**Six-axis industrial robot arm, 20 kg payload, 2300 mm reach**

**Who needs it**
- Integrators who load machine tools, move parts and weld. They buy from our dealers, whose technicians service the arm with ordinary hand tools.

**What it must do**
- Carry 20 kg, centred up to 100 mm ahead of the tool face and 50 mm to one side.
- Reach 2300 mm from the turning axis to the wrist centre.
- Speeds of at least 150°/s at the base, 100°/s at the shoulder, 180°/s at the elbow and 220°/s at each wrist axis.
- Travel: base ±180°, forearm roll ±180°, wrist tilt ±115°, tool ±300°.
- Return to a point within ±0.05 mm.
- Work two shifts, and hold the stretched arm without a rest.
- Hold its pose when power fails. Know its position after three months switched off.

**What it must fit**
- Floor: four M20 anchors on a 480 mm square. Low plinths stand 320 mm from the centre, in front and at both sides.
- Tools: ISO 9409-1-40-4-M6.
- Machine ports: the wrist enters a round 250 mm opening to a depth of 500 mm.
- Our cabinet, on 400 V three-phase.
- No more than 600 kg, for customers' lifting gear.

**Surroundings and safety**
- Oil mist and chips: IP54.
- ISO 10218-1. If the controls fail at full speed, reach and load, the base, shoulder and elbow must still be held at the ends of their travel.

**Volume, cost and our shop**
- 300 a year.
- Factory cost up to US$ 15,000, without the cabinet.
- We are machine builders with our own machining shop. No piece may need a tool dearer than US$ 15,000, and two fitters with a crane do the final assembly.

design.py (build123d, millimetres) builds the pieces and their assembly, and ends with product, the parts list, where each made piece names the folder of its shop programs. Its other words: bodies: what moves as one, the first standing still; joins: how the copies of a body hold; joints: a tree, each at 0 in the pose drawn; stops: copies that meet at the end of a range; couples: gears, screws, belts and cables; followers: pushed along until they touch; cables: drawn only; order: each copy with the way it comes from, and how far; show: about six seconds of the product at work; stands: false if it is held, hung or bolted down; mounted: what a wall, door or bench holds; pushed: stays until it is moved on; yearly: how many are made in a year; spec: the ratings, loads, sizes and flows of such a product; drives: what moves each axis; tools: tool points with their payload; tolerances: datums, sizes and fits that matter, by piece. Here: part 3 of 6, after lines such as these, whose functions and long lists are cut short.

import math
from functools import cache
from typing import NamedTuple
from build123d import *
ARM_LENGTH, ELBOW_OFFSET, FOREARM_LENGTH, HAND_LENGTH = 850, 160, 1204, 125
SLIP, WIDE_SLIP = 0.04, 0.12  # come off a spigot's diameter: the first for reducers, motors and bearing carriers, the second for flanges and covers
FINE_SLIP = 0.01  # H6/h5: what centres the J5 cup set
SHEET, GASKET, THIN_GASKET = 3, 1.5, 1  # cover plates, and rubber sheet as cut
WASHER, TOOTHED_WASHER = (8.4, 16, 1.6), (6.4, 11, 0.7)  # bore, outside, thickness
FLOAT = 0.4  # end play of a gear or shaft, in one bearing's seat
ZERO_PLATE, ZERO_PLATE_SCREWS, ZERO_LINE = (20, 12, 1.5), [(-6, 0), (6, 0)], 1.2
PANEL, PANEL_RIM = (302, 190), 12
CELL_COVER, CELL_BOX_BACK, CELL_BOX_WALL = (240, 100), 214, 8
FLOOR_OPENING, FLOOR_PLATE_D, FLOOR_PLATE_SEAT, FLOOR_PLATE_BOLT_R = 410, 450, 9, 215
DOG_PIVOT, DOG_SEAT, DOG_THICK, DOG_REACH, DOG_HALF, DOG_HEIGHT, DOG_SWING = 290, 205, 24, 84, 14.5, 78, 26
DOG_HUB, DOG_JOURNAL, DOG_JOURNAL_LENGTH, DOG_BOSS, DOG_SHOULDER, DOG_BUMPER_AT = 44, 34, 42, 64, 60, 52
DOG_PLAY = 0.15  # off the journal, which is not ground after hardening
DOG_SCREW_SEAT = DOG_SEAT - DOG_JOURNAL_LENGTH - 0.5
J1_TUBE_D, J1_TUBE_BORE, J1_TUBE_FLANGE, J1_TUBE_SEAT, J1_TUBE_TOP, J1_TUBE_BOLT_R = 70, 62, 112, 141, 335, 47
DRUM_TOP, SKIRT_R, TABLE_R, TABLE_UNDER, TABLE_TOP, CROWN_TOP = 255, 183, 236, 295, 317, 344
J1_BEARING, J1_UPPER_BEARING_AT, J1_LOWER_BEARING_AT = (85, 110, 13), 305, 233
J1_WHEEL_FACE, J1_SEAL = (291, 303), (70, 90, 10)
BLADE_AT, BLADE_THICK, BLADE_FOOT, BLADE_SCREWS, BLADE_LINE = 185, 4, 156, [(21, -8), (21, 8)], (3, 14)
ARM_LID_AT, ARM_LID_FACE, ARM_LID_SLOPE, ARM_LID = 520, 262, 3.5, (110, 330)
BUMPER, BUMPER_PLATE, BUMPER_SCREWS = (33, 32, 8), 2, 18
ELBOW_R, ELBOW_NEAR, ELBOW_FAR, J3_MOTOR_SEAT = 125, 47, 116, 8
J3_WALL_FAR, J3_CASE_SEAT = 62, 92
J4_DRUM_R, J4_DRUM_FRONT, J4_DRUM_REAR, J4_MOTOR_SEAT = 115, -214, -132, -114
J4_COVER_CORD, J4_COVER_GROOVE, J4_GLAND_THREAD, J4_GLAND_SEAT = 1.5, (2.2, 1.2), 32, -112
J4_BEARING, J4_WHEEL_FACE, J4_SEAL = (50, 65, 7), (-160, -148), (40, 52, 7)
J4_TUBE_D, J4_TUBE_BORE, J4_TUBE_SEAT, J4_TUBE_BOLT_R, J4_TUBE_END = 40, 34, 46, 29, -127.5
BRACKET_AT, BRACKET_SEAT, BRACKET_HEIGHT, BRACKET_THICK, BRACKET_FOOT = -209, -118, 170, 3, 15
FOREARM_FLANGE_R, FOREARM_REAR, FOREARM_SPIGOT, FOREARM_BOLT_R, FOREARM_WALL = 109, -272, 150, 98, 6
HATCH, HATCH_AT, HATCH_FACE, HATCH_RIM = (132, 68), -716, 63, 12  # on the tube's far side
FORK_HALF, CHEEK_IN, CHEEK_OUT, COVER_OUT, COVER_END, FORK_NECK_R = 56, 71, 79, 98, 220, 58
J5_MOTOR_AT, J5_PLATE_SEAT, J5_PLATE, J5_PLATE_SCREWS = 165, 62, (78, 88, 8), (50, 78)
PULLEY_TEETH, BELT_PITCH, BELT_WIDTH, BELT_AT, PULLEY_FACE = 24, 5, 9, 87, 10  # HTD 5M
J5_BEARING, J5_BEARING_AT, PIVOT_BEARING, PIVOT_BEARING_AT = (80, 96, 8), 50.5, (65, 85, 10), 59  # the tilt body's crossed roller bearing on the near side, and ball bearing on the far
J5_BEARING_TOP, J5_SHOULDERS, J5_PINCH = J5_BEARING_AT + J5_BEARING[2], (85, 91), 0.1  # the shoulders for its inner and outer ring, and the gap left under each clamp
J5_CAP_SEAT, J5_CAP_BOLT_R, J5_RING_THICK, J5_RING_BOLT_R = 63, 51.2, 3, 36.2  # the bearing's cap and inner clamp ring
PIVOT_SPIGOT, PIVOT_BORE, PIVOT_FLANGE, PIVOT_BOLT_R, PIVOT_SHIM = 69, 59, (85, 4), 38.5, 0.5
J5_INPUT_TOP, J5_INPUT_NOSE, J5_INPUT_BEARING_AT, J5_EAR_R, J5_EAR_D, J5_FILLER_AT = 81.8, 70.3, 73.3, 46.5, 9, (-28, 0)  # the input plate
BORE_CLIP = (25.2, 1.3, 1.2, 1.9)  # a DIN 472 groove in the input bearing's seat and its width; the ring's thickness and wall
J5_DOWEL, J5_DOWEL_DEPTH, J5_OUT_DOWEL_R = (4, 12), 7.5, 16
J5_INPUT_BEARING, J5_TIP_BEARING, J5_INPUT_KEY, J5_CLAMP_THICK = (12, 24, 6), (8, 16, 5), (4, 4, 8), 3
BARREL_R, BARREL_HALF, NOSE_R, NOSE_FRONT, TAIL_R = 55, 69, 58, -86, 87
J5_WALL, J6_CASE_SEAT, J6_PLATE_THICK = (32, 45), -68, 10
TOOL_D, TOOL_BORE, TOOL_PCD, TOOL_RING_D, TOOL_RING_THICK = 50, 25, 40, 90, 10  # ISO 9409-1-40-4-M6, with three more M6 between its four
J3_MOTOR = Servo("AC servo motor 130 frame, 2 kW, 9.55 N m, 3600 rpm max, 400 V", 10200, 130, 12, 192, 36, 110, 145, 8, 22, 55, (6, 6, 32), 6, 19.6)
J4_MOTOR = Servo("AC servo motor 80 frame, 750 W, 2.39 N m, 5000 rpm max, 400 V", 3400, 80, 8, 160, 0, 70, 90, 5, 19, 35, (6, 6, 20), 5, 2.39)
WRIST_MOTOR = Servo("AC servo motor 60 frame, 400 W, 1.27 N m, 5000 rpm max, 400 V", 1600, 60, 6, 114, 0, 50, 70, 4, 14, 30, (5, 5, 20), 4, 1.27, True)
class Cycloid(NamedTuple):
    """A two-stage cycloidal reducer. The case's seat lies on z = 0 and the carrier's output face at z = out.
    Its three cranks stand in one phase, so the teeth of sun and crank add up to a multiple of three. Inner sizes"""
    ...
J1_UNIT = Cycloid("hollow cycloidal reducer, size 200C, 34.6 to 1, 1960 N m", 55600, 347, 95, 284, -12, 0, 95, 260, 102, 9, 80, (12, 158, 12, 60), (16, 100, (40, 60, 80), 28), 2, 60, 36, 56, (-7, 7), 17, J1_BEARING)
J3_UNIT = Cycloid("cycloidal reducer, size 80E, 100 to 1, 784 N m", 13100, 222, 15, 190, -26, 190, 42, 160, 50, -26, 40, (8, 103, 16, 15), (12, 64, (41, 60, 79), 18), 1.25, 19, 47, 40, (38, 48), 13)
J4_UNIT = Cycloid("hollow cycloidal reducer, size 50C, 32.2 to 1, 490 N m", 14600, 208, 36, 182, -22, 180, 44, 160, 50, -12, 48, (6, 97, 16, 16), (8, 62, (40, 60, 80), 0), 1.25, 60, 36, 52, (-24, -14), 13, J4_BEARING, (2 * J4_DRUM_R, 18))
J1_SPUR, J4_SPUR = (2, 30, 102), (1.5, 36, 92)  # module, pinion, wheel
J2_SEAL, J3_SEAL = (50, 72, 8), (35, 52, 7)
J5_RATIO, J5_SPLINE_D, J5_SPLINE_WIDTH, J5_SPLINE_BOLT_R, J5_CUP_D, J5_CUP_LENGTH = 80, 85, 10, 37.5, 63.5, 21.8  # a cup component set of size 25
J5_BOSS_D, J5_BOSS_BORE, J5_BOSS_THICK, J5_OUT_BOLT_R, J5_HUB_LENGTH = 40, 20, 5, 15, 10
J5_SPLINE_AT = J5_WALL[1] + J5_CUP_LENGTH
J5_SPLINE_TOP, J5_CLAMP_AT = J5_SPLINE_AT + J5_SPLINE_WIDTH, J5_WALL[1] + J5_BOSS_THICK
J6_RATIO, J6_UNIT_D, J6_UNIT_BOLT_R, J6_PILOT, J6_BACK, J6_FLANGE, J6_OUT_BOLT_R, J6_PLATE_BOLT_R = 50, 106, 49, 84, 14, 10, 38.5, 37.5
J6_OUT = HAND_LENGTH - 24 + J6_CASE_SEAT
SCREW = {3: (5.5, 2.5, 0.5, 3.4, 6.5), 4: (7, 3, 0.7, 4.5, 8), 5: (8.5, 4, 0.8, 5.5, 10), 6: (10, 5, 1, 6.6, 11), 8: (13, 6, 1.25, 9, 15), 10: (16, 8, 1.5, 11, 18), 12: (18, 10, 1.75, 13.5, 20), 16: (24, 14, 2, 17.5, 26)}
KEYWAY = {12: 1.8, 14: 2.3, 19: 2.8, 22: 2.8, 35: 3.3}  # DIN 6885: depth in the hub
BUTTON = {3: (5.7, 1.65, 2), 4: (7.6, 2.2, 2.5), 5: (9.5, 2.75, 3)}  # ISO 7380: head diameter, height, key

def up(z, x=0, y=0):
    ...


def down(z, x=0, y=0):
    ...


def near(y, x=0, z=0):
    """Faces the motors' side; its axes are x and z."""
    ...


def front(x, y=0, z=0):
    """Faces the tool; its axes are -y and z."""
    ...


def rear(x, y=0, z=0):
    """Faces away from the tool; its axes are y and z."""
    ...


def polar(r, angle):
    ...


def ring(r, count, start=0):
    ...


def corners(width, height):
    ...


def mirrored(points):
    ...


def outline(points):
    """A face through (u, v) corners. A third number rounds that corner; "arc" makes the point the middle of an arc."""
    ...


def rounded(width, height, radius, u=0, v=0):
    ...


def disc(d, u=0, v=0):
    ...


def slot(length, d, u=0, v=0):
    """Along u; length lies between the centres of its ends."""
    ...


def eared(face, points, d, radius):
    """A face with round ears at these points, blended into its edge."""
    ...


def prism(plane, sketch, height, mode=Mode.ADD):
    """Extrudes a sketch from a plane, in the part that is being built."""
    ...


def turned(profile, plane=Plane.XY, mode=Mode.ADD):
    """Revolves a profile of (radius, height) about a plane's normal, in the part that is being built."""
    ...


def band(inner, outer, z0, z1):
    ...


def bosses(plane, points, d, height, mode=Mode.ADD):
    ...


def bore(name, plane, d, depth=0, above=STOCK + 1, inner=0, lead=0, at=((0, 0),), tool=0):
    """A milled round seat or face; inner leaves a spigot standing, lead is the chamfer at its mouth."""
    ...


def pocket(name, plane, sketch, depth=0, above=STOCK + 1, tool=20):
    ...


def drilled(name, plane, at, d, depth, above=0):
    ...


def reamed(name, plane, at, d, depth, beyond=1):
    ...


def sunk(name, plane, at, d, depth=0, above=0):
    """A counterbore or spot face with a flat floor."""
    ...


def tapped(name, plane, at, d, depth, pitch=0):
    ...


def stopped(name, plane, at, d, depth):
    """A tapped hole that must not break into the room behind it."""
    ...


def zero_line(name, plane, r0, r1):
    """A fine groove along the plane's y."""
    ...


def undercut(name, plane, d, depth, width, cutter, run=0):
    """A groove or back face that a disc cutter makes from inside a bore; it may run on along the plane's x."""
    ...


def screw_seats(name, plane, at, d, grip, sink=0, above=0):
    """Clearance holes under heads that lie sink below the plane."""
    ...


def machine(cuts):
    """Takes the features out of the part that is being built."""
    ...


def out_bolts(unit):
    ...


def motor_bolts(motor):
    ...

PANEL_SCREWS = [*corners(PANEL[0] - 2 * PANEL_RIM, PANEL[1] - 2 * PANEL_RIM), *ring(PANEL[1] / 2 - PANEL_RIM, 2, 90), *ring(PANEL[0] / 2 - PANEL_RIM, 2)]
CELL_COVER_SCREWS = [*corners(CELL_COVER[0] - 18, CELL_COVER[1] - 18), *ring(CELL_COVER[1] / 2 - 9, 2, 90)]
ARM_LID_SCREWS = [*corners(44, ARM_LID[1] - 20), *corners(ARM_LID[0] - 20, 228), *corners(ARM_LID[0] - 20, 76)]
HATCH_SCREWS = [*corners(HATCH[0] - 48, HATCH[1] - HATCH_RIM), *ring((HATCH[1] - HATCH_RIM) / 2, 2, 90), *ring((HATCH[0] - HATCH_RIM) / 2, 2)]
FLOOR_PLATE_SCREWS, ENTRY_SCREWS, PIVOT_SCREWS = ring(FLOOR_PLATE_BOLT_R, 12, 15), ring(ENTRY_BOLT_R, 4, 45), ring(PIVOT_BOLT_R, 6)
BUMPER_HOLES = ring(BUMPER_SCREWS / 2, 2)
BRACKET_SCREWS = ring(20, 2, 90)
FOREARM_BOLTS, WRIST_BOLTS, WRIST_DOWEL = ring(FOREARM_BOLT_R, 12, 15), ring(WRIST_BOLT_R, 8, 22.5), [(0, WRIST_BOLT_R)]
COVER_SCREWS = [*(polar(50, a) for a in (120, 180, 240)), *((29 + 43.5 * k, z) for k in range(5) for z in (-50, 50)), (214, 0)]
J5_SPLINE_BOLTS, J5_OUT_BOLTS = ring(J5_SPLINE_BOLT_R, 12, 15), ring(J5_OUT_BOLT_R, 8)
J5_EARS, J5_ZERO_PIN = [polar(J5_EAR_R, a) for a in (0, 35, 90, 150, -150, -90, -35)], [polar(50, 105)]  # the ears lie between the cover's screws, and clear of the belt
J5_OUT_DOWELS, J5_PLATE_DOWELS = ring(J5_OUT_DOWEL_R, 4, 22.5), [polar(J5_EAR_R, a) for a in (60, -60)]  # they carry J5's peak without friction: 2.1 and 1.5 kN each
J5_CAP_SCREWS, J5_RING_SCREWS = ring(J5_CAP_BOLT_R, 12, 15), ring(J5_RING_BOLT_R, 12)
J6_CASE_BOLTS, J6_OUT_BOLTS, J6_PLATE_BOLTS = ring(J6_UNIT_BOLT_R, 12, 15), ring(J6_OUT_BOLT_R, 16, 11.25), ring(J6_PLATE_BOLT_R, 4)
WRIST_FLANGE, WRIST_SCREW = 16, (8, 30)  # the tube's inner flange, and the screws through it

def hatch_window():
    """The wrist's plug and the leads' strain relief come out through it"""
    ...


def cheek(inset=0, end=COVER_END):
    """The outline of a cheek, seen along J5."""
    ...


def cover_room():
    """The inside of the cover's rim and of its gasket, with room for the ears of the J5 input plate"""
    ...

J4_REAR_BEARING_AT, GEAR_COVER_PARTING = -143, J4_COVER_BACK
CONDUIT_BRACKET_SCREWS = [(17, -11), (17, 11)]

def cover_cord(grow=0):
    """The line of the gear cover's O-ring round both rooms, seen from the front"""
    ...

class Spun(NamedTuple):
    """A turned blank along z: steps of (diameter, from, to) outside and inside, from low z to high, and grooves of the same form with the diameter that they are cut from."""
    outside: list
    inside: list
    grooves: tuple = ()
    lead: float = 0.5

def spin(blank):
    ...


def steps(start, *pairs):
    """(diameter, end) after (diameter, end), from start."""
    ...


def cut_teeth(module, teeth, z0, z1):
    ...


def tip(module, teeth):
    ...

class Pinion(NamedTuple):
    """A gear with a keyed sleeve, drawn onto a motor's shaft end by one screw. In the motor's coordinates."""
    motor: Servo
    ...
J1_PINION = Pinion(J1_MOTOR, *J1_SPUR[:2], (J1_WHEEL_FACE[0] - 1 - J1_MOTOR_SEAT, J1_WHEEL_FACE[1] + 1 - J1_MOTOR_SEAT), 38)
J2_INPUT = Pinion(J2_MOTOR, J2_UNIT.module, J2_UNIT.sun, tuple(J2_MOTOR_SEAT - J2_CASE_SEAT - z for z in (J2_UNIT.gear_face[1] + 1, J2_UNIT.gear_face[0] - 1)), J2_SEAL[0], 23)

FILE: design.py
J3_INPUT = Pinion(J3_MOTOR, J3_UNIT.module, J3_UNIT.sun, tuple(J3_MOTOR_SEAT - J3_CASE_SEAT - z for z in (J3_UNIT.gear_face[1] + 1, J3_UNIT.gear_face[0] - 1)), J3_SEAL[0], 19)
J4_PINION = Pinion(J4_MOTOR, *J4_SPUR[:2], (J4_WHEEL_FACE[0] - 1 - J4_MOTOR_SEAT, J4_WHEEL_FACE[1] + 1 - J4_MOTOR_SEAT), 33)


def keyway(shaft, key, z0, z1):
    reach = shaft / 2 + KEYWAY[shaft]
    prism(up(z0), outline([(0, -key[0] / 2), (reach, -key[0] / 2), (reach, key[0] / 2), (0, key[0] / 2)]), z1 - z0, Mode.SUBTRACT)


def pinion(size):
    with BuildPart() as part:
        spin(size.blank)
        cut_teeth(size.module, size.teeth, *size.face)
        keyway(size.motor.shaft, size.motor.key, 2 - size.motor.shaft_length, 0)
    return part.part


def make_j1_pinion():
    return pinion(J1_PINION)


def make_j2_input_gear():
    return pinion(J2_INPUT)


def make_j3_input_gear():
    return pinion(J3_INPUT)


def make_j4_pinion():
    return pinion(J4_PINION)


class CentreGear(NamedTuple):
    """A hollow gear on two bearings: its wheel takes the motor's pinion, its sun turns the reducer's cranks."""
    unit: Cycloid
    spur: tuple
    bore: float
    sun_face: tuple
    wheel_face: tuple
    bearings_at: tuple

    @property
    def blank(self):
        bore, _, width = self.unit.sun_bearing
        seat, d = bore + 0.02, bore  # m5
        low, high = self.bearings_at
        return Spun(steps(low, (seat, low + width), (d + 5, self.sun_face[0]), (tip(self.unit.module, self.unit.sun), self.sun_face[1]), (d + 5, self.wheel_face[0]),
                          (tip(self.spur[0], self.spur[2]), self.wheel_face[1]), (d + 5, high), (seat, high + width)), steps(low, (self.bore, high + width)))


J1_CENTRE = CentreGear(J1_UNIT, J1_SPUR, 75, (248, 262), J1_WHEEL_FACE, (J1_LOWER_BEARING_AT, J1_UPPER_BEARING_AT))
J4_CENTRE = CentreGear(J4_UNIT, J4_SPUR, 42, (-200, -189), J4_WHEEL_FACE, (J4_DRUM_FRONT - J4_UNIT.carrier_back - J4_BEARING[2], J4_REAR_BEARING_AT))


def centre_gear(size):
    with BuildPart() as part:
        spin(size.blank)
        cut_teeth(size.unit.module, size.unit.sun, *size.sun_face)
        cut_teeth(size.spur[0], size.spur[2], *size.wheel_face)
    return part.part


def make_j1_centre_gear():
    return centre_gear(J1_CENTRE)


def make_j4_centre_gear():
    return centre_gear(J4_CENTRE)


def turned_piece(blank, cuts=()):
    with BuildPart() as part:
        spin(blank)
        machine(cuts)
    return part.part


J1_TUBE = Spun(steps(J1_TUBE_SEAT - 10, (J1_TUBE_D + 4 - SLIP, J1_TUBE_SEAT), (J1_TUBE_FLANGE, J1_TUBE_SEAT + 6), (J1_TUBE_D, J1_TUBE_TOP)), steps(J1_TUBE_SEAT - 10, (J1_TUBE_BORE, J1_TUBE_TOP)),
               [(J1_TUBE_D + 0.8, J1_TUBE_SEAT - 6.5, J1_TUBE_SEAT - 3.7, J1_TUBE_D + 4 - SLIP)], 1)


def j1_cable_tube_cuts():
    return screw_seats("flange screws", down(J1_TUBE_SEAT), ring(J1_TUBE_BOLT_R, 4, 45), 5, 6)


def make_j1_cable_tube():
    return turned_piece(J1_TUBE, j1_cable_tube_cuts())


# the J4 flange and tube lie on the J4 carrier's output face, with z toward the wrist
J4_OUT = J4_DRUM_FRONT - J4_UNIT.out
J4_FLANGE_FACE, J4_FLANGE_HUB = J4_OUT - FOREARM_REAR, 18
J4_MARK_TURN, J4_MARK_WIDTH, J4_MARK_DEPTH = 75, 4.5, 1.5  # the zero notch in the rim's rear edge, underneath
J4_FLANGE = Spun(steps(-4, (2 * FOREARM_FLANGE_R, J4_FLANGE_FACE), (FOREARM_SPIGOT - WIDE_SLIP, J4_FLANGE_HUB)), steps(-4, (J4_UNIT.out_d, 0), (J4_TUBE_SEAT, J4_FLANGE_HUB)))
J4_TUBE = Spun(steps(J4_OUT - J4_TUBE_END, (J4_TUBE_D, 4), (J4_TUBE_SEAT - SLIP, J4_FLANGE_HUB), (68, J4_FLANGE_HUB + 4)), steps(J4_OUT - J4_TUBE_END, (J4_TUBE_BORE, J4_FLANGE_HUB + 4)), [(J4_TUBE_SEAT - 3.2, 9, 11.8, J4_TUBE_SEAT - SLIP)], 0.8)


def j4_flange_cuts():
    return [tapped("carrier bolts", down(0), mirrored(out_bolts(J4_UNIT)), 8, 13),
            *screw_seats("forearm screws", down(-4), FOREARM_BOLTS, 8, J4_FLANGE_FACE - 4, 8),
            pocket("zero notch", down(-4), Rot(0, 0, J4_MARK_TURN) * slot(J4_MARK_WIDTH, J4_MARK_WIDTH, FOREARM_FLANGE_R - J4_MARK_DEPTH + J4_MARK_WIDTH), 4, 0, 4),
            tapped("cable tube screws", up(J4_FLANGE_HUB), ring(J4_TUBE_BOLT_R, 4, 45), 4, 9)]


def make_j4_flange():
    return turned_piece(J4_FLANGE, j4_flange_cuts())


def j4_cable_tube_cuts():
    return screw_seats("flange screws", up(J4_FLANGE_HUB + 4), ring(J4_TUBE_BOLT_R, 4, 45), 4, 4)


def make_j4_cable_tube():
    return turned_piece(J4_TUBE, j4_cable_tube_cuts())


# The pivot is fast to the far cheek and carries the far bearing; z is the distance from the fork's middle. The crossed roller bearing locates the tilt body,
# and the shim under the pivot's flange is chosen at assembly, from 0.2 to 0.8, so that the far bearing has no play and no more than 0.02 of preload
PIVOT_SEAT = CHEEK_OUT + PIVOT_SHIM
PIVOT = Spun(steps(PIVOT_BEARING_AT, (PIVOT_BEARING[0] - 0.02, PIVOT_BEARING_AT + PIVOT_BEARING[2]), (PIVOT_SPIGOT - SLIP, PIVOT_SEAT), (PIVOT_FLANGE[0], PIVOT_SEAT + PIVOT_FLANGE[1])),
             steps(PIVOT_BEARING_AT, (PIVOT_BORE, PIVOT_SEAT + PIVOT_FLANGE[1])), lead=0.8)


def pivot_cuts():
    return screw_seats("screws", up(PIVOT_SEAT + PIVOT_FLANGE[1]), PIVOT_SCREWS, 4, PIVOT_FLANGE[1])


def make_pivot():
    return turned_piece(PIVOT, pivot_cuts())


# The J5 drive's pieces lie along z, at their distance from the fork's middle toward the near cover.
# The sleeve is centred on the circular spline and carries the crossed roller bearing, whose seals close the gear's room. Both of its rings are clamped, so that it holds
# spline and input plate square to the flexspline, as in a housed unit: it is some twenty times as stiff as the cheek, which only has to follow
J5_SLEEVE_END = J5_BEARING_AT + J5_PINCH
J5_SLEEVE = Spun(steps(J5_SLEEVE_END, (J5_BEARING[0] - FINE_SLIP, J5_BEARING_TOP), (J5_SHOULDERS[0], J5_BEARING_TOP + 0.8), (J5_SHOULDERS[1] - 1, BARREL_HALF)),
                 steps(J5_SLEEVE_END, (J5_CUP_D + 1.5, J5_SPLINE_AT), (J5_SPLINE_D, BARREL_HALF)), lead=0.3)


def j5_sleeve_cuts():
    return [stopped("spline screws", up(J5_SPLINE_AT), J5_SPLINE_BOLTS, 4, 6.1), tapped("clamp ring screws", down(J5_SLEEVE_END), J5_RING_SCREWS, 3, 6)]


def make_j5_sleeve():
    return turned_piece(J5_SLEEVE, j5_sleeve_cuts())


J5_RING_AT = J5_BEARING_AT - J5_RING_THICK
J5_RING = Spun(steps(J5_RING_AT, (J5_SHOULDERS[0], J5_BEARING_AT)), steps(J5_RING_AT, (J5_CUP_D + 1.5, J5_BEARING_AT)), lead=0.3)


def j5_clamp_ring_cuts():
    return screw_seats("screws", down(J5_RING_AT), J5_RING_SCREWS, 3, J5_RING_THICK)


def make_j5_clamp_ring():
    return turned_piece(J5_RING, j5_clamp_ring_cuts())


# The cap is the last 6 mm of the tilt body's barrel
J5_CAP = Spun(steps(J5_BEARING_TOP, (J5_BEARING[1] - WIDE_SLIP, J5_CAP_SEAT + J5_PINCH), (2 * BARREL_R, BARREL_HALF)), steps(J5_BEARING_TOP, (J5_SHOULDERS[1], BARREL_HALF)), lead=0.3)
J5_CAP_HEADS = BARREL_HALF - 3


def j5_bearing_cap_cuts():
    return [drilled("screws", up(BARREL_HALF), J5_CAP_SCREWS, SCREW[3][3], BARREL_HALF - J5_CAP_SEAT + 0.5), sunk("screw heads", up(BARREL_HALF), J5_CAP_SCREWS, SCREW[3][0] + 0.5, BARREL_HALF - J5_CAP_HEADS)]


def make_j5_bearing_cap():
    return turned_piece(J5_CAP, j5_bearing_cap_cuts())


# the clamp plate centres the flexspline on the tilt body, keeps its dowels in, and holds the floating bearing for the input shaft's tip
J5_CLAMP_TOP = J5_CLAMP_AT + J5_CLAMP_THICK
J5_TIP_AT = J5_CLAMP_TOP - J5_TIP_BEARING[2] + FLOAT
J5_CLAMP = Spun(steps(J5_WALL[1] - 4, (J5_BOSS_BORE - FINE_SLIP, J5_CLAMP_AT), (J5_BOSS_D, J5_CLAMP_TOP)), steps(J5_WALL[1] - 4, (J5_TIP_BEARING[1] - 3, J5_TIP_AT - FLOAT), (J5_TIP_BEARING[1], J5_CLAMP_TOP)), lead=0.3)


def j5_clamp_plate_cuts():
    return screw_seats("screws", up(J5_CLAMP_TOP), J5_OUT_BOLTS, 5, J5_CLAMP_THICK)


def make_j5_clamp_plate():
    return turned_piece(J5_CLAMP, j5_clamp_plate_cuts())


# the J6 motor plate, in the motor's coordinates
J6_PLATE = Spun(steps(-J6_PLATE_THICK - 1.5, (64 - SLIP, -J6_PLATE_THICK), (J6_PILOT - 1, 0)), steps(-J6_PLATE_THICK - 1.5, (30, -4), (WRIST_MOTOR.pilot, 0)))


def j6_motor_plate_cuts():
    return [stopped("motor screws", up(0), motor_bolts(WRIST_MOTOR), 4, 7.1), *screw_seats("reducer screws", up(0), J6_PLATE_BOLTS, 4, J6_PLATE_THICK)]


def make_j6_motor_plate():
    return turned_piece(J6_PLATE, j6_motor_plate_cuts())


# the nose ring covers the J6 case screws; it is pushed in on an O-ring, and pulled out by hand
NOSE_RING_TOP = 2 + J6_CASE_SEAT - NOSE_FRONT
NOSE_RING = Spun(steps(J6_FLANGE, (J6_UNIT_D - WIDE_SLIP, NOSE_RING_TOP)), steps(J6_FLANGE, (TOOL_RING_D + 1, NOSE_RING_TOP)), [(J6_UNIT_D - 3.2, J6_FLANGE + 2, J6_FLANGE + 4.8, J6_UNIT_D - WIDE_SLIP)])


def make_nose_ring():
    return turned_piece(NOSE_RING)


# the tool flange stands on the J6 output
TOOL_FACE = HAND_LENGTH + J6_CASE_SEAT - J6_OUT
TOOL_FLANGE = Spun(steps(-2.5, (60 - SLIP, 0), (TOOL_RING_D, TOOL_RING_THICK), (TOOL_D + 6, TOOL_RING_THICK + 3), (TOOL_D, TOOL_FACE)), steps(-2.5, (0, TOOL_FACE - 8), (TOOL_BORE, TOOL_FACE)))


def tool_flange_cuts():
    holes = ring(TOOL_PCD / 2, 8, 90)
    return [*screw_seats("output screws", up(TOOL_RING_THICK), J6_OUT_BOLTS, 4, TOOL_RING_THICK - 4.2, 4.2), tapped("tool screws", up(TOOL_FACE), holes[1:], 6, 10), reamed("tool dowel", up(TOOL_FACE), holes[:1], 6, 8),
            zero_line("J6 zero line", up(TOOL_RING_THICK), TOOL_D / 2 + 14, TOOL_RING_D / 2),
            sunk("grease plug seat", up(TOOL_FACE - 8), [(0, 0)], 13, 3), tapped("grease plug", up(TOOL_FACE - 11), [(0, 0)], 8, 10, 1), drilled("grease way", up(TOOL_FACE - 11), [(0, 0)], 7, TOOL_FACE - 7)]


def make_tool_flange():
    return turned_piece(TOOL_FLANGE, tool_flange_cuts())


# HTD 5M pulleys, with z toward the cover; the motor's has the belt's middle on z = 0. Each has one flange, so that the belt is held both ways.
PULLEY_PITCH_R = PULLEY_TEETH * BELT_PITCH / (2 * math.pi)
PULLEY_R, PULLEY_GROOVE, PULLEY_DEPTH, PULLEY_FLANGE = round(PULLEY_PITCH_R - 0.57, 2), 3.2, 2.2, 42
PULLEY_HUB = 28
MOTOR_PULLEY = Spun(steps(-13.5, (PULLEY_HUB, -PULLEY_FACE / 2), (2 * PULLEY_R, PULLEY_FACE / 2), (PULLEY_FLANGE, PULLEY_FACE / 2 + 1.6)), steps(-13.5, (WRIST_MOTOR.shaft, PULLEY_FACE / 2 + 1.6)), lead=0.3)
SET_SCREW_ON = rear(PULLEY_HUB / 2, 0, -9.5)
# the reducer's pulley is one with the input shaft: it runs in two ball bearings, and the wave generator is keyed to it between them.
# The input bearing locates it, and takes the generator's thrust of 174 N either way: its outer ring lies between a lip and a retaining ring
J5_HUB_AT, J5_SHAFT, CIRCLIP = J5_INPUT_BEARING_AT - J5_HUB_LENGTH, J5_INPUT_BEARING[0], (11.5, 1.1, 1)  # DIN 471: groove, its width, the ring's
REDUCER_PULLEY = Spun(steps(J5_TIP_AT, (J5_TIP_BEARING[0] + 0.01, J5_TIP_AT + J5_TIP_BEARING[2]), (10, J5_HUB_AT - 4), (J5_SHAFT + 0.01, J5_INPUT_BEARING_AT + J5_INPUT_BEARING[2]),
                            (J5_SHAFT + 3, BELT_AT - PULLEY_FACE / 2 - 1.2), (PULLEY_FLANGE, BELT_AT - PULLEY_FACE / 2), (2 * PULLEY_R, BELT_AT + PULLEY_FACE / 2)), [],
                      [(CIRCLIP[0], J5_HUB_AT - CIRCLIP[1], J5_HUB_AT, J5_SHAFT + 0.01)], 0.3)
J5_KEY_ON = rear(J5_SHAFT / 2, 0, J5_HUB_AT + J5_HUB_LENGTH / 2)
J5_KEY_SKETCH, J5_KEY_DEPTH = Rot(0, 0, 90) * slot(J5_INPUT_KEY[2] - J5_INPUT_KEY[0], J5_INPUT_KEY[0]), 2.5


def pulley_grooves(plane):
    groove = slot(4, PULLEY_GROOVE, PULLEY_R - PULLEY_DEPTH + PULLEY_GROOVE / 2 + 2)
    return pocket("tooth grooves", plane, Sketch([Rot(0, 0, 360 * (k + 0.5) / PULLEY_TEETH) * groove for k in range(PULLEY_TEETH)]), PULLEY_FACE, 0, 3)


def motor_pulley_cuts():
    return [pulley_grooves(down(-PULLEY_FACE / 2)), tapped("set screw", SET_SCREW_ON, [(0, 0)], 4, 7.5)]


def make_motor_pulley():
    with BuildPart() as part:
        spin(MOTOR_PULLEY)
        keyway(WRIST_MOTOR.shaft, WRIST_MOTOR.key, -15, 8)
        machine(motor_pulley_cuts())
    return part.part


def reducer_pulley_cuts():
    return [pulley_grooves(up(BELT_AT + PULLEY_FACE / 2)), pocket("keyway", J5_KEY_ON, J5_KEY_SKETCH, J5_KEY_DEPTH, 0, 3)]


def make_reducer_pulley():
    return turned_piece(REDUCER_PULLEY, reducer_pulley_cuts())

# ================================================================ milled pieces
def dog_outline():
    """Hub and finger, and the tangents between them."""
    taper = 90 + math.degrees(math.asin((DOG_HUB / 2 - DOG_HALF) / DOG_REACH))
    hub, (u, v) = polar(DOG_HUB / 2, taper), polar(DOG_HALF, taper)
    return outline([(u - DOG_REACH, -v), (hub[0], -hub[1]), (DOG_HUB / 2, 0, "arc"), hub, (u - DOG_REACH, v), (-DOG_REACH - DOG_HALF, 0, "arc")])


def stop_dog_cuts():
    top, bed = up(DOG_THICK), rounded(DOG_REACH + 110, 100, 11, -DOG_REACH / 2)
    return [pocket("arm", top, bed - disc(2 * DOG_HALF, -DOG_REACH), above=DOG_HEIGHT - DOG_THICK + 1),
            pocket("underside of the arm", down(0), bed - disc(DOG_JOURNAL + 1), above=DOG_JOURNAL_LENGTH + 1),
            bore("journal", down(0), DOG_JOURNAL + 42, above=DOG_JOURNAL_LENGTH + 1, inner=DOG_JOURNAL - DOG_PLAY),
            drilled("screw", top, [(0, 0)], 12.5, DOG_THICK + DOG_JOURNAL_LENGTH + 1), sunk("screw head", top, [(0, 0)], 19, DOG_SEAT + DOG_THICK - DOG_SCREW_SEAT - DOG_SHOULDER + 0.2)]


def make_stop_dog():
    """The turret's lug pushes its finger over against either bumper, so that J1 is stopped one degree past each end of its range. The journal takes the blow's moment into the base;
    the screw only keeps it there. It is tempered to 32 HRC, and bears the drive's peak of 12 kN without yielding. A run-away at full speed, reach and load, with the drive still pushing, brings 2.2 kJ:
    the arm twists under the finger at 3.4 kN m, or 90 kN, and has taken that up after 26 mm. The finger stays on the lug's flat for 44 mm and 3.3 kJ. A bent dog is replaced, with its bumper."""
    with BuildPart() as part:
        extrude(dog_outline(), amount=DOG_THICK)
        bosses(up(DOG_THICK), [(-DOG_REACH, 0)], 2 * DOG_HALF, DOG_HEIGHT - DOG_THICK)
        bosses(up(0), [(0, 0)], DOG_JOURNAL - DOG_PLAY, -DOG_JOURNAL_LENGTH)
        machine(stop_dog_cuts()[3:])
    return part.part


def j5_input_plate_outline():
    return eared(disc(J5_SPLINE_D - FINE_SLIP), J5_EARS + J5_PLATE_DOWELS, J5_EAR_D, 3.2)


def j5_input_plate_cuts():
    thick, lip = J5_INPUT_TOP - J5_SPLINE_TOP, J5_INPUT_BEARING_AT + J5_INPUT_BEARING[2]
    return [bore("spline face", down(J5_SPLINE_TOP), 160, above=J5_SPLINE_TOP - J5_INPUT_NOSE + 1, inner=J5_INPUT_BEARING[1] + 6),
            bore("ears' face", down(CHEEK_OUT), 160, above=CHEEK_OUT - J5_SPLINE_TOP + 1, inner=J5_SPLINE_D - FINE_SLIP),
            bore("bearing seat", down(J5_INPUT_NOSE), J5_INPUT_BEARING[1], lip - J5_INPUT_NOSE, above=0, lead=0.3),
            undercut("retaining ring groove", down(J5_INPUT_NOSE), BORE_CLIP[0], J5_INPUT_BEARING_AT - BORE_CLIP[2] + BORE_CLIP[1] - J5_INPUT_NOSE, BORE_CLIP[1], 16),
            bore("shaft way", down(lip), J5_INPUT_BEARING[1] - 3, J5_INPUT_TOP - lip + 0.5, above=0),
            *screw_seats("spline screws", down(J5_SPLINE_TOP), J5_SPLINE_BOLTS, 4, thick),
            *screw_seats("ear screws", down(CHEEK_OUT), J5_EARS, 4, J5_INPUT_TOP - CHEEK_OUT),
            reamed("dowels", down(CHEEK_OUT), J5_PLATE_DOWELS, J5_DOWEL[0], J5_INPUT_TOP - CHEEK_OUT + 1),
            tapped("grease screw", down(J5_SPLINE_TOP), [J5_FILLER_AT], 6, thick + 2),
            bore("pulley recess", up(J5_INPUT_TOP), PULLEY_FLANGE + 2, J5_INPUT_TOP - lip - 1, above=0)]


def make_j5_input_plate():
    """Its spigot and the circular spline share the near cheek's bore, both at a fine fit. Dowelled to the cheek, it holds the spline against the drive's torque, and the input bearing against the belt's pull"""
    with BuildPart() as part:
        prism(up(J5_INPUT_TOP), j5_input_plate_outline(), CHEEK_OUT - J5_INPUT_TOP)
        turned([(0, J5_INPUT_NOSE), (J5_INPUT_BEARING[1] / 2 + 3, J5_INPUT_NOSE), (J5_INPUT_BEARING[1] / 2 + 3, J5_SPLINE_TOP), ((J5_SPLINE_D - FINE_SLIP) / 2, J5_SPLINE_TOP), ((J5_SPLINE_D - FINE_SLIP) / 2, CHEEK_OUT), (0, CHEEK_OUT)])
        machine(j5_input_plate_cuts()[2:])
    return part.part


# the J5 motor plate slides on its seat to tension the belt; z points toward the cover, and the motor hangs below
J5_PLATE_OUTLINE = rounded(*J5_PLATE[:2], 5)
JACK_ON = front(-J5_PLATE[0] / 2, 0, J5_PLATE[2] / 2)


def j5_motor_plate_cuts():
    return [bore("motor pilot", down(0), WRIST_MOTOR.pilot, 3.5, above=0, lead=0.5), bore("pulley way", down(0), 30, J5_PLATE[2] + 0.5, above=0),
            tapped("motor screws", down(0), motor_bolts(WRIST_MOTOR), 4, J5_PLATE[2] + 1),
            pocket("slots", down(0), Sketch([slot(4, 4.5, u, v) for u, v in corners(*J5_PLATE_SCREWS)]), J5_PLATE[2] + 0.5, 0, 4),
            tapped("tension screw", JACK_ON, [(0, 0)], 4, 9)]


def make_j5_motor_plate():
    with BuildPart() as part:
        extrude(J5_PLATE_OUTLINE, amount=J5_PLATE[2])
        machine(j5_motor_plate_cuts())
    return part.part


def make_bumper():
    """Rubber, moulded onto the bumper plate; the screws clamp the plate, and their heads lie 3 mm under the rubber's face."""
    with BuildPart() as part:
        extrude(up(BUMPER_PLATE) * rounded(*BUMPER[:2], 3), amount=BUMPER[2] - BUMPER_PLATE, taper=2)
        bosses(up(0), BUMPER_HOLES, 10.5, BUMPER[2], Mode.SUBTRACT)
    return part.part


# ================================================================ sheet pieces: each is a flat outline with its holes
def pierced(face, *holes):
    for points, d in holes:
        face = face - [disc(d, u, v) for u, v in points]
    return face.face()


def plate(flat, thickness, cuts=()):
    with BuildPart() as part:
        extrude(flat, amount=thickness, dir=(0, 0, 1))
        machine(cuts)
    return part.part


def bumper_plate_flat():
    return pierced(rounded(*BUMPER[:2], 3), (BUMPER_HOLES, SCREW[5][3]))


def make_bumper_plate():
    return plate(bumper_plate_flat(), BUMPER_PLATE)


CLINCH = {4: (5.4, 7.9, 2), 6: (8.7, 11, 4)}  # self-clinching nuts: shank, body, height
# Power comes in on a bulkhead housing of size 24 B and the signals on one of size 16 B, so that neither hood fits the other: its place, cut-out and screws
CONNECTORS = {"Power": (-55, (35, 112), (32, 130)), "Signal": (35, (35, 86), (32, 103))}
PANEL_AIR, PANEL_EARTH, AIR_THREAD = [(100, 40), (100, 5)], (100, -45), 14
PANEL_CONNECTOR_SCREWS = [(at + u, v) for at, _, screws in CONNECTORS.values() for u, v in corners(*screws)]


def connector_plate_flat():
    face = rounded(*PANEL, 4) - [rounded(*cut_out, 2, at) for at, cut_out, _ in CONNECTORS.values()]
    return pierced(face, (PANEL_SCREWS, SCREW[5][3]), (PANEL_AIR, AIR_THREAD + 0.5), ([PANEL_EARTH], SCREW[6][3]))


def connector_plate_cuts():
    return [drilled("connector nuts", up(SHEET), PANEL_CONNECTOR_SCREWS, CLINCH[4][0], SHEET + 1)]


def make_connector_plate():
    return plate(connector_plate_flat(), SHEET, connector_plate_cuts())


def connector_gasket_flat():
    return pierced(rounded(*PANEL, 4) - rounded(PANEL[0] - 4 * PANEL_RIM, PANEL[1] - 4 * PANEL_RIM, 14), (PANEL_SCREWS, SCREW[5][3]))


def make_connector_gasket():
    return plate(connector_gasket_flat(), GASKET)


BOARD, BOARD_SCREWS, BOARD_STANDOFF = (150, 56, 1.6), corners(140, 46), 10
CELL_HOLDERS, CELL_HOLDER_HOLES = [(5, 10), (5, -10)], [(2.75, 6), (49.23, -6)]  # two AA holders, from their plus pins


def battery_cover_flat():
    return pierced(rounded(*CELL_COVER, 4), (CELL_COVER_SCREWS, SCREW[5][3]))


def battery_cover_cuts():
    return [drilled("standoff holes", up(SHEET), BOARD_SCREWS, 4.2, SHEET + 1)]


def make_battery_cover():
    return plate(battery_cover_flat(), SHEET, battery_cover_cuts())


def battery_gasket_flat():
    return pierced(rounded(*CELL_COVER, 4) - rounded(CELL_COVER[0] - 36, CELL_COVER[1] - 36, 10), (CELL_COVER_SCREWS, SCREW[5][3]))


def make_battery_gasket():
    return plate(battery_gasket_flat(), GASKET)


def make_battery_board():
    return plate(pierced(rounded(*BOARD[:2], 2), (BOARD_SCREWS, 3.2), ([(x + u, y + v) for x, y in CELL_HOLDERS for u, v in CELL_HOLDER_HOLES], 2.64)), BOARD[2])


# each clip is turned the way that the conduit's free loop leaves it
ARM_CLIPS, ARM_CLIP_TURNS, ELBOW_CLIP, ELBOW_CLIP_TURN = [(-9, -112), (-22, 122)], (217, -5), (86, 15), 125


def arm_lid_flat():
    return pierced(rounded(*ARM_LID, 30), (ARM_LID_SCREWS, SCREW[5][3]))


def arm_lid_cuts():
    return [drilled("clip nuts", up(SHEET), ARM_CLIPS, CLINCH[6][0], SHEET + 1)]


def make_arm_lid():
    return plate(arm_lid_flat(), SHEET, arm_lid_cuts())


def wrist_gasket_flat():
    return pierced(cheek() - cover_room(), (COVER_SCREWS, 4.2))


def make_wrist_gasket():
    return plate(wrist_gasket_flat(), THIN_GASKET)


def arm_gasket_flat():
    return pierced(rounded(*ARM_LID, 30) - rounded(ARM_LID[0] - 36, ARM_LID[1] - 36, 12), (ARM_LID_SCREWS, SCREW[5][3]))


def make_arm_gasket():
    return plate(arm_gasket_flat(), GASKET)


def floor_plate_flat():
    return pierced(disc(FLOOR_PLATE_D), (FLOOR_PLATE_SCREWS, SCREW[5][3]))


def make_floor_plate():
    return plate(floor_plate_flat(), SHEET)


def floor_gasket_flat():
    return pierced(floor_plate_flat(), ([(0, 0)], FLOOR_OPENING))


def make_floor_gasket():
    return plate(floor_gasket_flat(), GASKET)


# The wrist's plug and the strain relief behind it stand inside the hatch, and come out with it; the places are counted forward from the hatch's middle
WRIST_PLUG, WRIST_PLUG_AHEAD, RELIEF_LENGTH, RELIEF_AHEAD, WRIST_PLUG_SCREWS = (56, 34, 17), 18, 14, -34, ring(13.5, 2, 90)
HATCH_STANDOFF_HOLES = [(ahead, v) for ahead in (WRIST_PLUG_AHEAD, RELIEF_AHEAD) for _, v in WRIST_PLUG_SCREWS]


def hatch_flat():
    return pierced(rounded(*HATCH, 22), (HATCH_SCREWS, SCREW[4][3]))


def hatch_cuts():
    return [drilled("standoff holes", up(SHEET), HATCH_STANDOFF_HOLES, 4.2, SHEET + 1)]


def make_hatch():
    return plate(hatch_flat(), SHEET, hatch_cuts())


def hatch_gasket_flat():
    return (hatch_flat() - hatch_window()).face()


def make_hatch_gasket():
    return plate(hatch_gasket_flat(), GASKET)


def pivot_shim_flat():
    return pierced(disc(PIVOT_FLANGE[0]), ([(0, 0)], PIVOT_SPIGOT + 0.5), (PIVOT_SCREWS, SCREW[4][3]))


def make_pivot_shim():
    return plate(pivot_shim_flat(), PIVOT_SHIM)


def zero_plate_flat():
    return pierced(rounded(*ZERO_PLATE[:2], 1) - Rot(0, 0, 90) * slot(8, ZERO_LINE, 4), (ZERO_PLATE_SCREWS, 4))


def make_zero_plate():
    """Its holes are wide, so that its line can be set."""
    return plate(zero_plate_flat(), ZERO_PLATE[2])


class Angle(NamedTuple):
    """A bracket with one square bend. Its foot lies on z = 0 toward +x, its leg rises along z with its back on x = 0."""
    thick: float
    foot: float
    leg: float
    width: float
    tip: float
    foot_holes: list  # (x, y, d)
    leg_holes: list  # (z, y, d)
    line: tuple = ()  # width and length of a slit in the leg's tip


def angle_front(size):
    """A bracket seen along its foot."""
    side = [(size.width / 2, -1), *[(size.width / 2, 20)] * (size.tip < size.width), (size.tip / 2, size.leg, 3)]
    if size.line:
        side += [(size.line[0] / 2, size.leg), (size.line[0] / 2, size.leg - size.line[1])]
    return side + [(-y, *rest) for y, *rest in side[::-1]]


def angle(size, cuts=()):
    t, w = size.thick, size.width / 2
    with BuildPart() as part:
        prism(near(w), outline([(0, 0, 2 * t), (size.foot, 0), (size.foot, t), (t, t, t), (t, size.leg), (0, size.leg)]), size.width)
        prism(rear(-1), outline(angle_front(size)), size.foot + 2, Mode.INTERSECT)
        for x, y, d in size.foot_holes:
            bosses(up(0), [(x, y)], d, t, Mode.SUBTRACT)
        for z, y, d in size.leg_holes:
            bosses(rear(0), [(y, z)], d, t, Mode.SUBTRACT)
        machine(cuts)
    return part.part


SOCKET_D, SOCKET_FLANGE, SOCKET_SCREWS, SOCKET_AT, AIR_AT = 25, (35, 2.5), corners(27, 27), (42, -16), [(32, 25), (64, 25)]
ZERO_BLADE = Angle(BLADE_THICK, 29, DRUM_TOP - BLADE_FOOT, 30, 20, [(*at, 5.5) for at in BLADE_SCREWS], [], BLADE_LINE)
SOCKET_BRACKET = Angle(BRACKET_THICK, 23, 82, 76, 76, [(BRACKET_FOOT, v, 5.5) for _, v in BRACKET_SCREWS], [(*SOCKET_AT, SOCKET_D + 0.5), *((*at, AIR_THREAD + 0.5) for at in AIR_AT)])
CONDUIT_BRACKET = Angle(BRACKET_THICK, 26, 110, 50, 50, [(u, v, 4.5) for u, v in CONDUIT_BRACKET_SCREWS], [(*ELBOW_CLIP, 6.6)])


def make_zero_blade():
    return angle(ZERO_BLADE)


def socket_bracket_cuts():
    return [tapped("socket screws", front(0, *SOCKET_AT[::-1]), SOCKET_SCREWS, 3, BRACKET_THICK + 1)]


def make_socket_bracket():
    return angle(SOCKET_BRACKET, socket_bracket_cuts())


def make_conduit_bracket():
    return angle(CONDUIT_BRACKET)


# ================================================================ bought pieces. Inside motors and reducers the parts are plain rings, without windings, pins, seals or strain wave teeth
def hexagon(across):
    return outline(ring(across / math.sqrt(3), 6))


@cache
def cap_screw(d, length):
    head, key = SCREW[d][:2]
    with BuildPart() as part:
        turned([(0, -length), (d / 2 - 0.4, -length), (d / 2, 0.4 - length), (d / 2, 0), (head / 2, 0), (head / 2, 0.9 * d), (head / 2 - 0.1 * d, d), (0, d)])
        prism(up(d), hexagon(key), -0.55 * d, Mode.SUBTRACT)
    return part.part


@cache
def button_screw(d, length):
    head, height, key = BUTTON[d]
    with BuildPart() as part:
        turned([(0, -length), (d / 2 - 0.4, -length), (d / 2, 0.4 - length), (d / 2, 0), (head / 2, 0), (head / 2, 0.15 * height), (0.38 * head, 0.69 * height, "arc"), (0.2 * head, height), (0, height)])
        prism(up(height), hexagon(key), -0.58 * height, Mode.SUBTRACT)
    return part.part


@cache
def washer(size):
    return plate(disc(size[1]) - disc(size[0]), size[2])


def make_wrist_screw():
    """Its washer bears on z = 0. The washer turns on the shank and can't come off; the two are drawn as one"""
    with BuildPart() as part:
        add(Pos(0, 0, WASHER[2]) * cap_screw(*WRIST_SCREW))
        extrude(disc(WASHER[1]), amount=WASHER[2])
    return part.part


def make_tension_screw():
    with BuildPart() as part:
        prism(up(0), hexagon(7), 2.8)
        Cylinder(2, 12, align=(Align.CENTER, Align.CENTER, Align.MAX))
    return part.part


def make_set_screw():
    with BuildPart() as part:
        Cylinder(2, 5, align=(Align.CENTER, Align.CENTER, Align.MAX))
        prism(up(0), hexagon(2), -2, Mode.SUBTRACT)
    return part.part


def make_shoulder_screw():
    with BuildPart() as part:
        turned([(0, -16), (5, -16), (5, 0), (5.98, 0), (5.98, DOG_SHOULDER), (9, DOG_SHOULDER), (9, DOG_SHOULDER + 9), (0, DOG_SHOULDER + 9)])
        prism(up(DOG_SHOULDER + 9), hexagon(6), -5, Mode.SUBTRACT)
    return part.part


def screw_plug(d, length, collar, key):
    with BuildPart() as part:
        turned([(0, -length), (d / 2, -length), (d / 2, 0), (collar / 2, 0), (collar / 2, 3), (0, 3)])
        prism(up(3), hexagon(key), -key - 1, Mode.SUBTRACT)
    return part.part


@cache
def dowel(d, length):
    return turned_piece(Spun(steps(0, (d, length)), []))


BONDED_SEAL = {6: (6.7, 11), 8: (8.7, 14)}


def bonded_seal(d):
    """Steel ring and rubber lip are drawn as one, as tightened"""
    return plate(disc(BONDED_SEAL[d][1]) - disc(BONDED_SEAL[d][0]), 1)


def clinch_nut(d):
    shank, body, height = CLINCH[d]
    with BuildPart() as part:
        turned([(d / 2, -0.9), (shank / 2, -0.9), (shank / 2, 0), (body / 2, 0), (body / 2, height), (d / 2, height)])
    return part.part


def nut(d, across, height):
    return plate(hexagon(across) - disc(d), height)


def make_standoff():
    """Blind, so that the cover stays tight. Its hexagon head, which is pressed flush into the sheet, is left out"""
    with BuildPart() as part:
        turned([(0, 0), (2.1, 0), (2.1, BOARD_STANDOFF), (1.5, BOARD_STANDOFF), (1.5, BOARD_STANDOFF - 4), (0, BOARD_STANDOFF - 4)])
    return part.part


def make_earth_terminal():
    with BuildPart() as part:
        extrude(pierced(slot(12, 12, 6), ([(0, 0)], 6.4)), amount=1)
        bosses(rear(12, 0, 3), [(0, 0)], 6, 12)
    return part.part


def o_ring(bore, cord):
    with BuildPart() as part:
        Torus((bore + cord) / 2, cord / 2)
    return part.part


def shaft_seal(size):
    """Its air side lies on z = 0."""
    r, h, w = size[0] / 2, (size[1] - size[0]) / 2, size[2]
    case = [(0.93, 0), (1, 0.1), (1, 0.9), (0.93, 1), (0.76, 1), (0.72, 0.95), (0.72, 0.28)]
    lip = [(0.3, 0.28), (0.25, 0.42), (0.36, 0.6), (0.36, 0.88), (0.23, 0.95), (0, 0.72), (0.205, 0.28), (0.22, 0)]
    with BuildPart() as part:
        turned([*((r + a * h, b * w) for a, b in case), *((r + a * w, b * w) for a, b in lip)])
    return part.part


def bearing_ring(size, outer):
    """One ring of a thin ball bearing. The row of balls is drawn as one ring, with the outer"""
    d, od, width = size
    pitch, ball, middle = (d + od) / 4, (od - d) / 8, width / 2
    with BuildPart() as part:
        turned(band(2 * pitch + 1.2 * ball, od, 0, width) if outer else band(d, 2 * pitch - 1.2 * ball, 0, width))
        with Locations((0, 0, middle)):
            Torus(pitch, ball + (0 if outer else 0.03), mode=Mode.ADD if outer else Mode.SUBTRACT)
    return part.part


def roller_ring(size, outer):
    """One ring of a slim crossed roller bearing. The row of rollers is drawn as one ring, with the outer"""
    d, od, width = size
    pitch, reach = (d + od) / 4, (od - d) / 6
    with BuildPart() as part:
        turned(band(2 * pitch + 2, od, 0, width) if outer else band(d, 2 * pitch - 2, 0, width))
        turned(rollers(pitch, width / 2, reach + (0 if outer else 0.03)), mode=Mode.ADD if outer else Mode.SUBTRACT)
    return part.part


def make_retaining_ring():
    """It has no lugs, so it clears the bearing's seal and the wave generator's hub. Its two turns are drawn as one"""
    groove, _, thick, wall = BORE_CLIP
    return plate((disc(groove) - disc(groove - 2 * wall) - rounded(groove, 3, 0.1, groove / 2)).face(), thick)


def make_circlip():
    with BuildPart() as part:
        extrude(disc(14.9, -0.4) + rounded(3.6, 6.4, 1.2, 7.1) - disc(CIRCLIP[0]) - rounded(6, 0.8, 0.1, 7), amount=CIRCLIP[2])
    return part.part


def make_cover_o_ring():
    """A round O-ring, as it lies in the gear cover's groove."""
    path = cover_cord().outer_wire()
    with BuildPart() as part:
        sweep(Plane(path.position_at(0), z_dir=path.tangent_at(0)) * disc(J4_COVER_CORD), path, transition=Transition.TRANSFORMED)
    return part.part


def make_input_key():
    with BuildPart() as part:
        prism(J5_KEY_ON.offset(-J5_KEY_DEPTH), J5_KEY_SKETCH, J5_INPUT_KEY[1])
    return part.part


def key_top(motor):
    return motor.shaft / 2 + KEYWAY[motor.shaft] - 0.3


def key_sketch(motor):
    return Rot(0, 0, 90) * slot(motor.key[2] - motor.key[0], motor.key[0], 4 + motor.key[2] / 2 - motor.shaft_length)


def key(motor):
    with BuildPart() as part:
        prism(rear(key_top(motor)), key_sketch(motor), -motor.key[1])
    return part.part


class ServoInside(NamedTuple):
    """Where a servo's parts lie along its axis."""
    room: float
    journal: float
    bearing: float
    stator: tuple
    bulkhead: float
    brake: tuple
    encoder: tuple


def servo_inside(m):
    length, wide = m.body + m.cap, 0.07 * m.frame
    return ServoInside(0.43 * m.frame, m.shaft + 4, wide, (m.flange + wide + 2, 0.58 * length - wide), 0.58 * length, (0.58 * length + wide + 1, 0.8 * length), (0.87 * length, length - 5))


def servo_plugs(m):
    """Where the power plug and the encoder plug end. The large motors' plugs are angled toward +x, the small one's straight; the wrist motors have flying leads, which leave toward the flange."""
    if m.flying_leads:
        return [(-12, -m.frame / 2 - 4, 0.65 * m.body), (-4.5, -m.frame / 2 - 4, 0.78 * m.body)]
    if m.cap:
        return [(20, -m.frame / 2 - 32, m.body - 24), (54, -83, m.body + m.cap / 2 + 1)]
    return [(0, -m.frame / 2 - 8, 0.34 * m.body), (0, -m.frame / 2 - 8, 0.5 * m.body)]


def servo_section(m, clear):
    """The square body. Each corner is cut back for a flange screw, to a round rib between two grooves."""
    half, p, c = m.frame / 2, m.pcd / 2 / math.sqrt(2), SCREW[m.screw][0] / 2 + clear
    corner = [(half, p - 1.8 * c, 0.2 * c), (p - 0.2 * c, p - 1.9 * c), (p - 0.71 * c, p - 0.71 * c, "arc"), (p - 1.9 * c, p - 0.2 * c), (p - 1.8 * c, half, 0.2 * c)]
    return outline([(u * math.cos(a) - v * math.sin(a), u * math.sin(a) + v * math.cos(a), *rest) for a in (k * math.pi / 2 for k in range(4)) for u, v, *rest in corner])


def motor_ring(m):
    return (m.pilot + 2, 2 if m.frame > 100 else 1.5)


@cache
def servo_housing(m):
    inside = servo_inside(m)
    with BuildPart() as part:
        extrude(rounded(m.frame, m.frame, 0.1 * m.frame), amount=m.flange)
        turned(band(0, m.pilot - SLIP, -3, 0))
        prism(up(m.flange), servo_section(m, 1), m.body - m.flange - (48 if m.cap else 0))
        if m.cap:
            prism(up(m.body - 48), servo_section(m, 3.5), 48)
            prism(up(m.body), rounded(84, 84, 16), m.cap)
            for (x, y, z), d in zip(servo_plugs(m), (24, 21)):
                turned([(0, 40), (d / 2, 40), (d / 2, d / 2 - y, 5), (0, d / 2 - y)], near(0, x - 44, z))
                turned([(0, -44), (d / 2 - 1, -44), (d / 2 - 1, -21), (d / 2 - 3, -21), (d / 2 - 3, -18), (d / 2 - 1.5, -18), (d / 2 - 1.5, 0, 2), (0, 0)], rear(x, y, z))
        elif m.flying_leads:
            for x, y, z in servo_plugs(m):
                prism(up(z), outline([(x - 3.6, y + 5), (x - 3.6, y - 3.6, 3), (x + 3.6, y - 3.6, 3), (x + 3.6, y + 5)]), 12)
        else:
            for x, y, z in servo_plugs(m):
                prism(near(-m.frame / 2), rounded(16, 14, 2, 0, z), 8)
        bore_d, cord = motor_ring(m)
        turned(band(bore_d - 0.3, bore_d + 2.5 * cord, 0, 0.78 * cord), mode=Mode.SUBTRACT)
        seat, back, cap = inside.journal / 2 + inside.bearing, inside.bulkhead + inside.bearing, min(inside.room, 38)
        turned([(0, -4), (m.shaft / 2 + 0.5, -4), (m.shaft / 2 + 0.5, 2), (seat, 2), (seat, m.flange + inside.bearing), (inside.room, m.flange + inside.bearing), (inside.room, inside.bulkhead), (seat, inside.bulkhead), (seat, back),
                (inside.room - 3, back), (inside.room - 3, inside.brake[1]), (cap - 4, inside.brake[1]), (cap - 4, inside.encoder[1]), (0, inside.encoder[1])], mode=Mode.SUBTRACT)
        bosses(up(0), motor_bolts(m), SCREW[m.screw][3], m.flange, Mode.SUBTRACT)
    return part.part


@cache
def servo_part(m, which):
    inside = servo_inside(m)
    room, journal, (low, high) = inside.room, inside.journal, inside.brake
    with BuildPart() as part:
        if which == "stator":
            z0, z1 = inside.stator
            turned([(0.58 * room, z0 + 7), (0.64 * room, z0 + 7), (0.64 * room, z0), (0.9 * room, z0), (0.9 * room, z0 + 7), (room, z0 + 7), (room, z1 - 7), (0.9 * room, z1 - 7), (0.9 * room, z1), (0.64 * room, z1), (0.64 * room, z1 - 7), (0.58 * room, z1 - 7)])
        elif which == "bearings":
            for z in (2, inside.bulkhead):
                turned(band(journal + 0.04, journal + 2 * inside.bearing, z, z + inside.bearing))
        elif which == "brake":
            turned([(journal / 2 + 2, low), (room - 3, low), (room - 3, high), (journal / 2 + 2, high), (journal / 2 + 2, high - 2.8), (0.75 * room + 1, high - 2.8), (0.75 * room + 1, high - 6.2), (journal / 2 + 2, high - 6.2)])
        elif which == "encoder":
            turned([(4.5, inside.encoder[0]), (min(room, 38) - 4, inside.encoder[0]), (min(room, 38) - 4, inside.encoder[1]), (0, inside.encoder[1]), (0, inside.encoder[1] - 3), (4.5, inside.encoder[1] - 3)])
        else:
            z0, z1, shaft = inside.stator[0] + 7, inside.stator[1] - 7, m.shaft / 2 - 0.005
            turned([(0, -m.shaft_length), (shaft - 0.5, -m.shaft_length), (shaft, 0.5 - m.shaft_length), (shaft, 2.1), (journal / 2, 2.1), (journal / 2, z0), (0.56 * room, z0), (0.56 * room, z1), (journal / 2, z1), (journal / 2, high - 6),
                    (0.75 * room, high - 6), (0.75 * room, high - 3), (4, high - 3), (4, inside.encoder[1] - 4), (0, inside.encoder[1] - 4)])
            prism(rear(key_top(m) - m.key[1]), key_sketch(m), m.key[1], Mode.SUBTRACT)
            machine(rotor_cuts(m))
    return part.part


def rotor_cuts(m):
    return [tapped("shaft end", down(-m.shaft_length), [(0, 0)], m.end_screw, 3 * m.end_screw)] if m.end_screw else []


def cycloid_zones(u):
    """The section of the two main bearings, where each begins, and the room of the discs between them."""
    section = u.section
    first = max(u.back, u.carrier_back) + 3
    second = u.front - section - 2
    room = u.out - u.out_bolts[3] - 3
    return section, (first, second), (first + section + 1, min(second - 1, room))


def cycloid_rings(u):
    """Bore and cord of the O-rings on the pilot and on the output face."""
    return (u.pilot - 4.8, 3), (u.out_d - 9, 2)


def cycloid_holes(u, grow):
    """The carrier's three posts, and the cranks' places."""
    posts = [Rot(0, 0, 120 * k + 60) * outline([polar(u.bore / 2 + 6 - grow, -14), (*polar(u.bore / 2 + 6 - grow, 0), "arc"), polar(u.bore / 2 + 6 - grow, 14), polar(0.45 * u.out_d + grow, 30), (*polar(0.45 * u.out_d + grow, 0), "arc"), polar(0.45 * u.out_d + grow, -30)]) for k in range(3)]
    return Sketch(posts), ring(u.crank_r, 3)


def carrier_cuts(u):
    d, _, _, depth = u.out_bolts
    return [tapped("output bolts", up(u.out), out_bolts(u), d, depth)] if depth else screw_seats("output bolts", down(u.carrier_back), mirrored(out_bolts(u)), d, u.out - u.carrier_back - d, d)
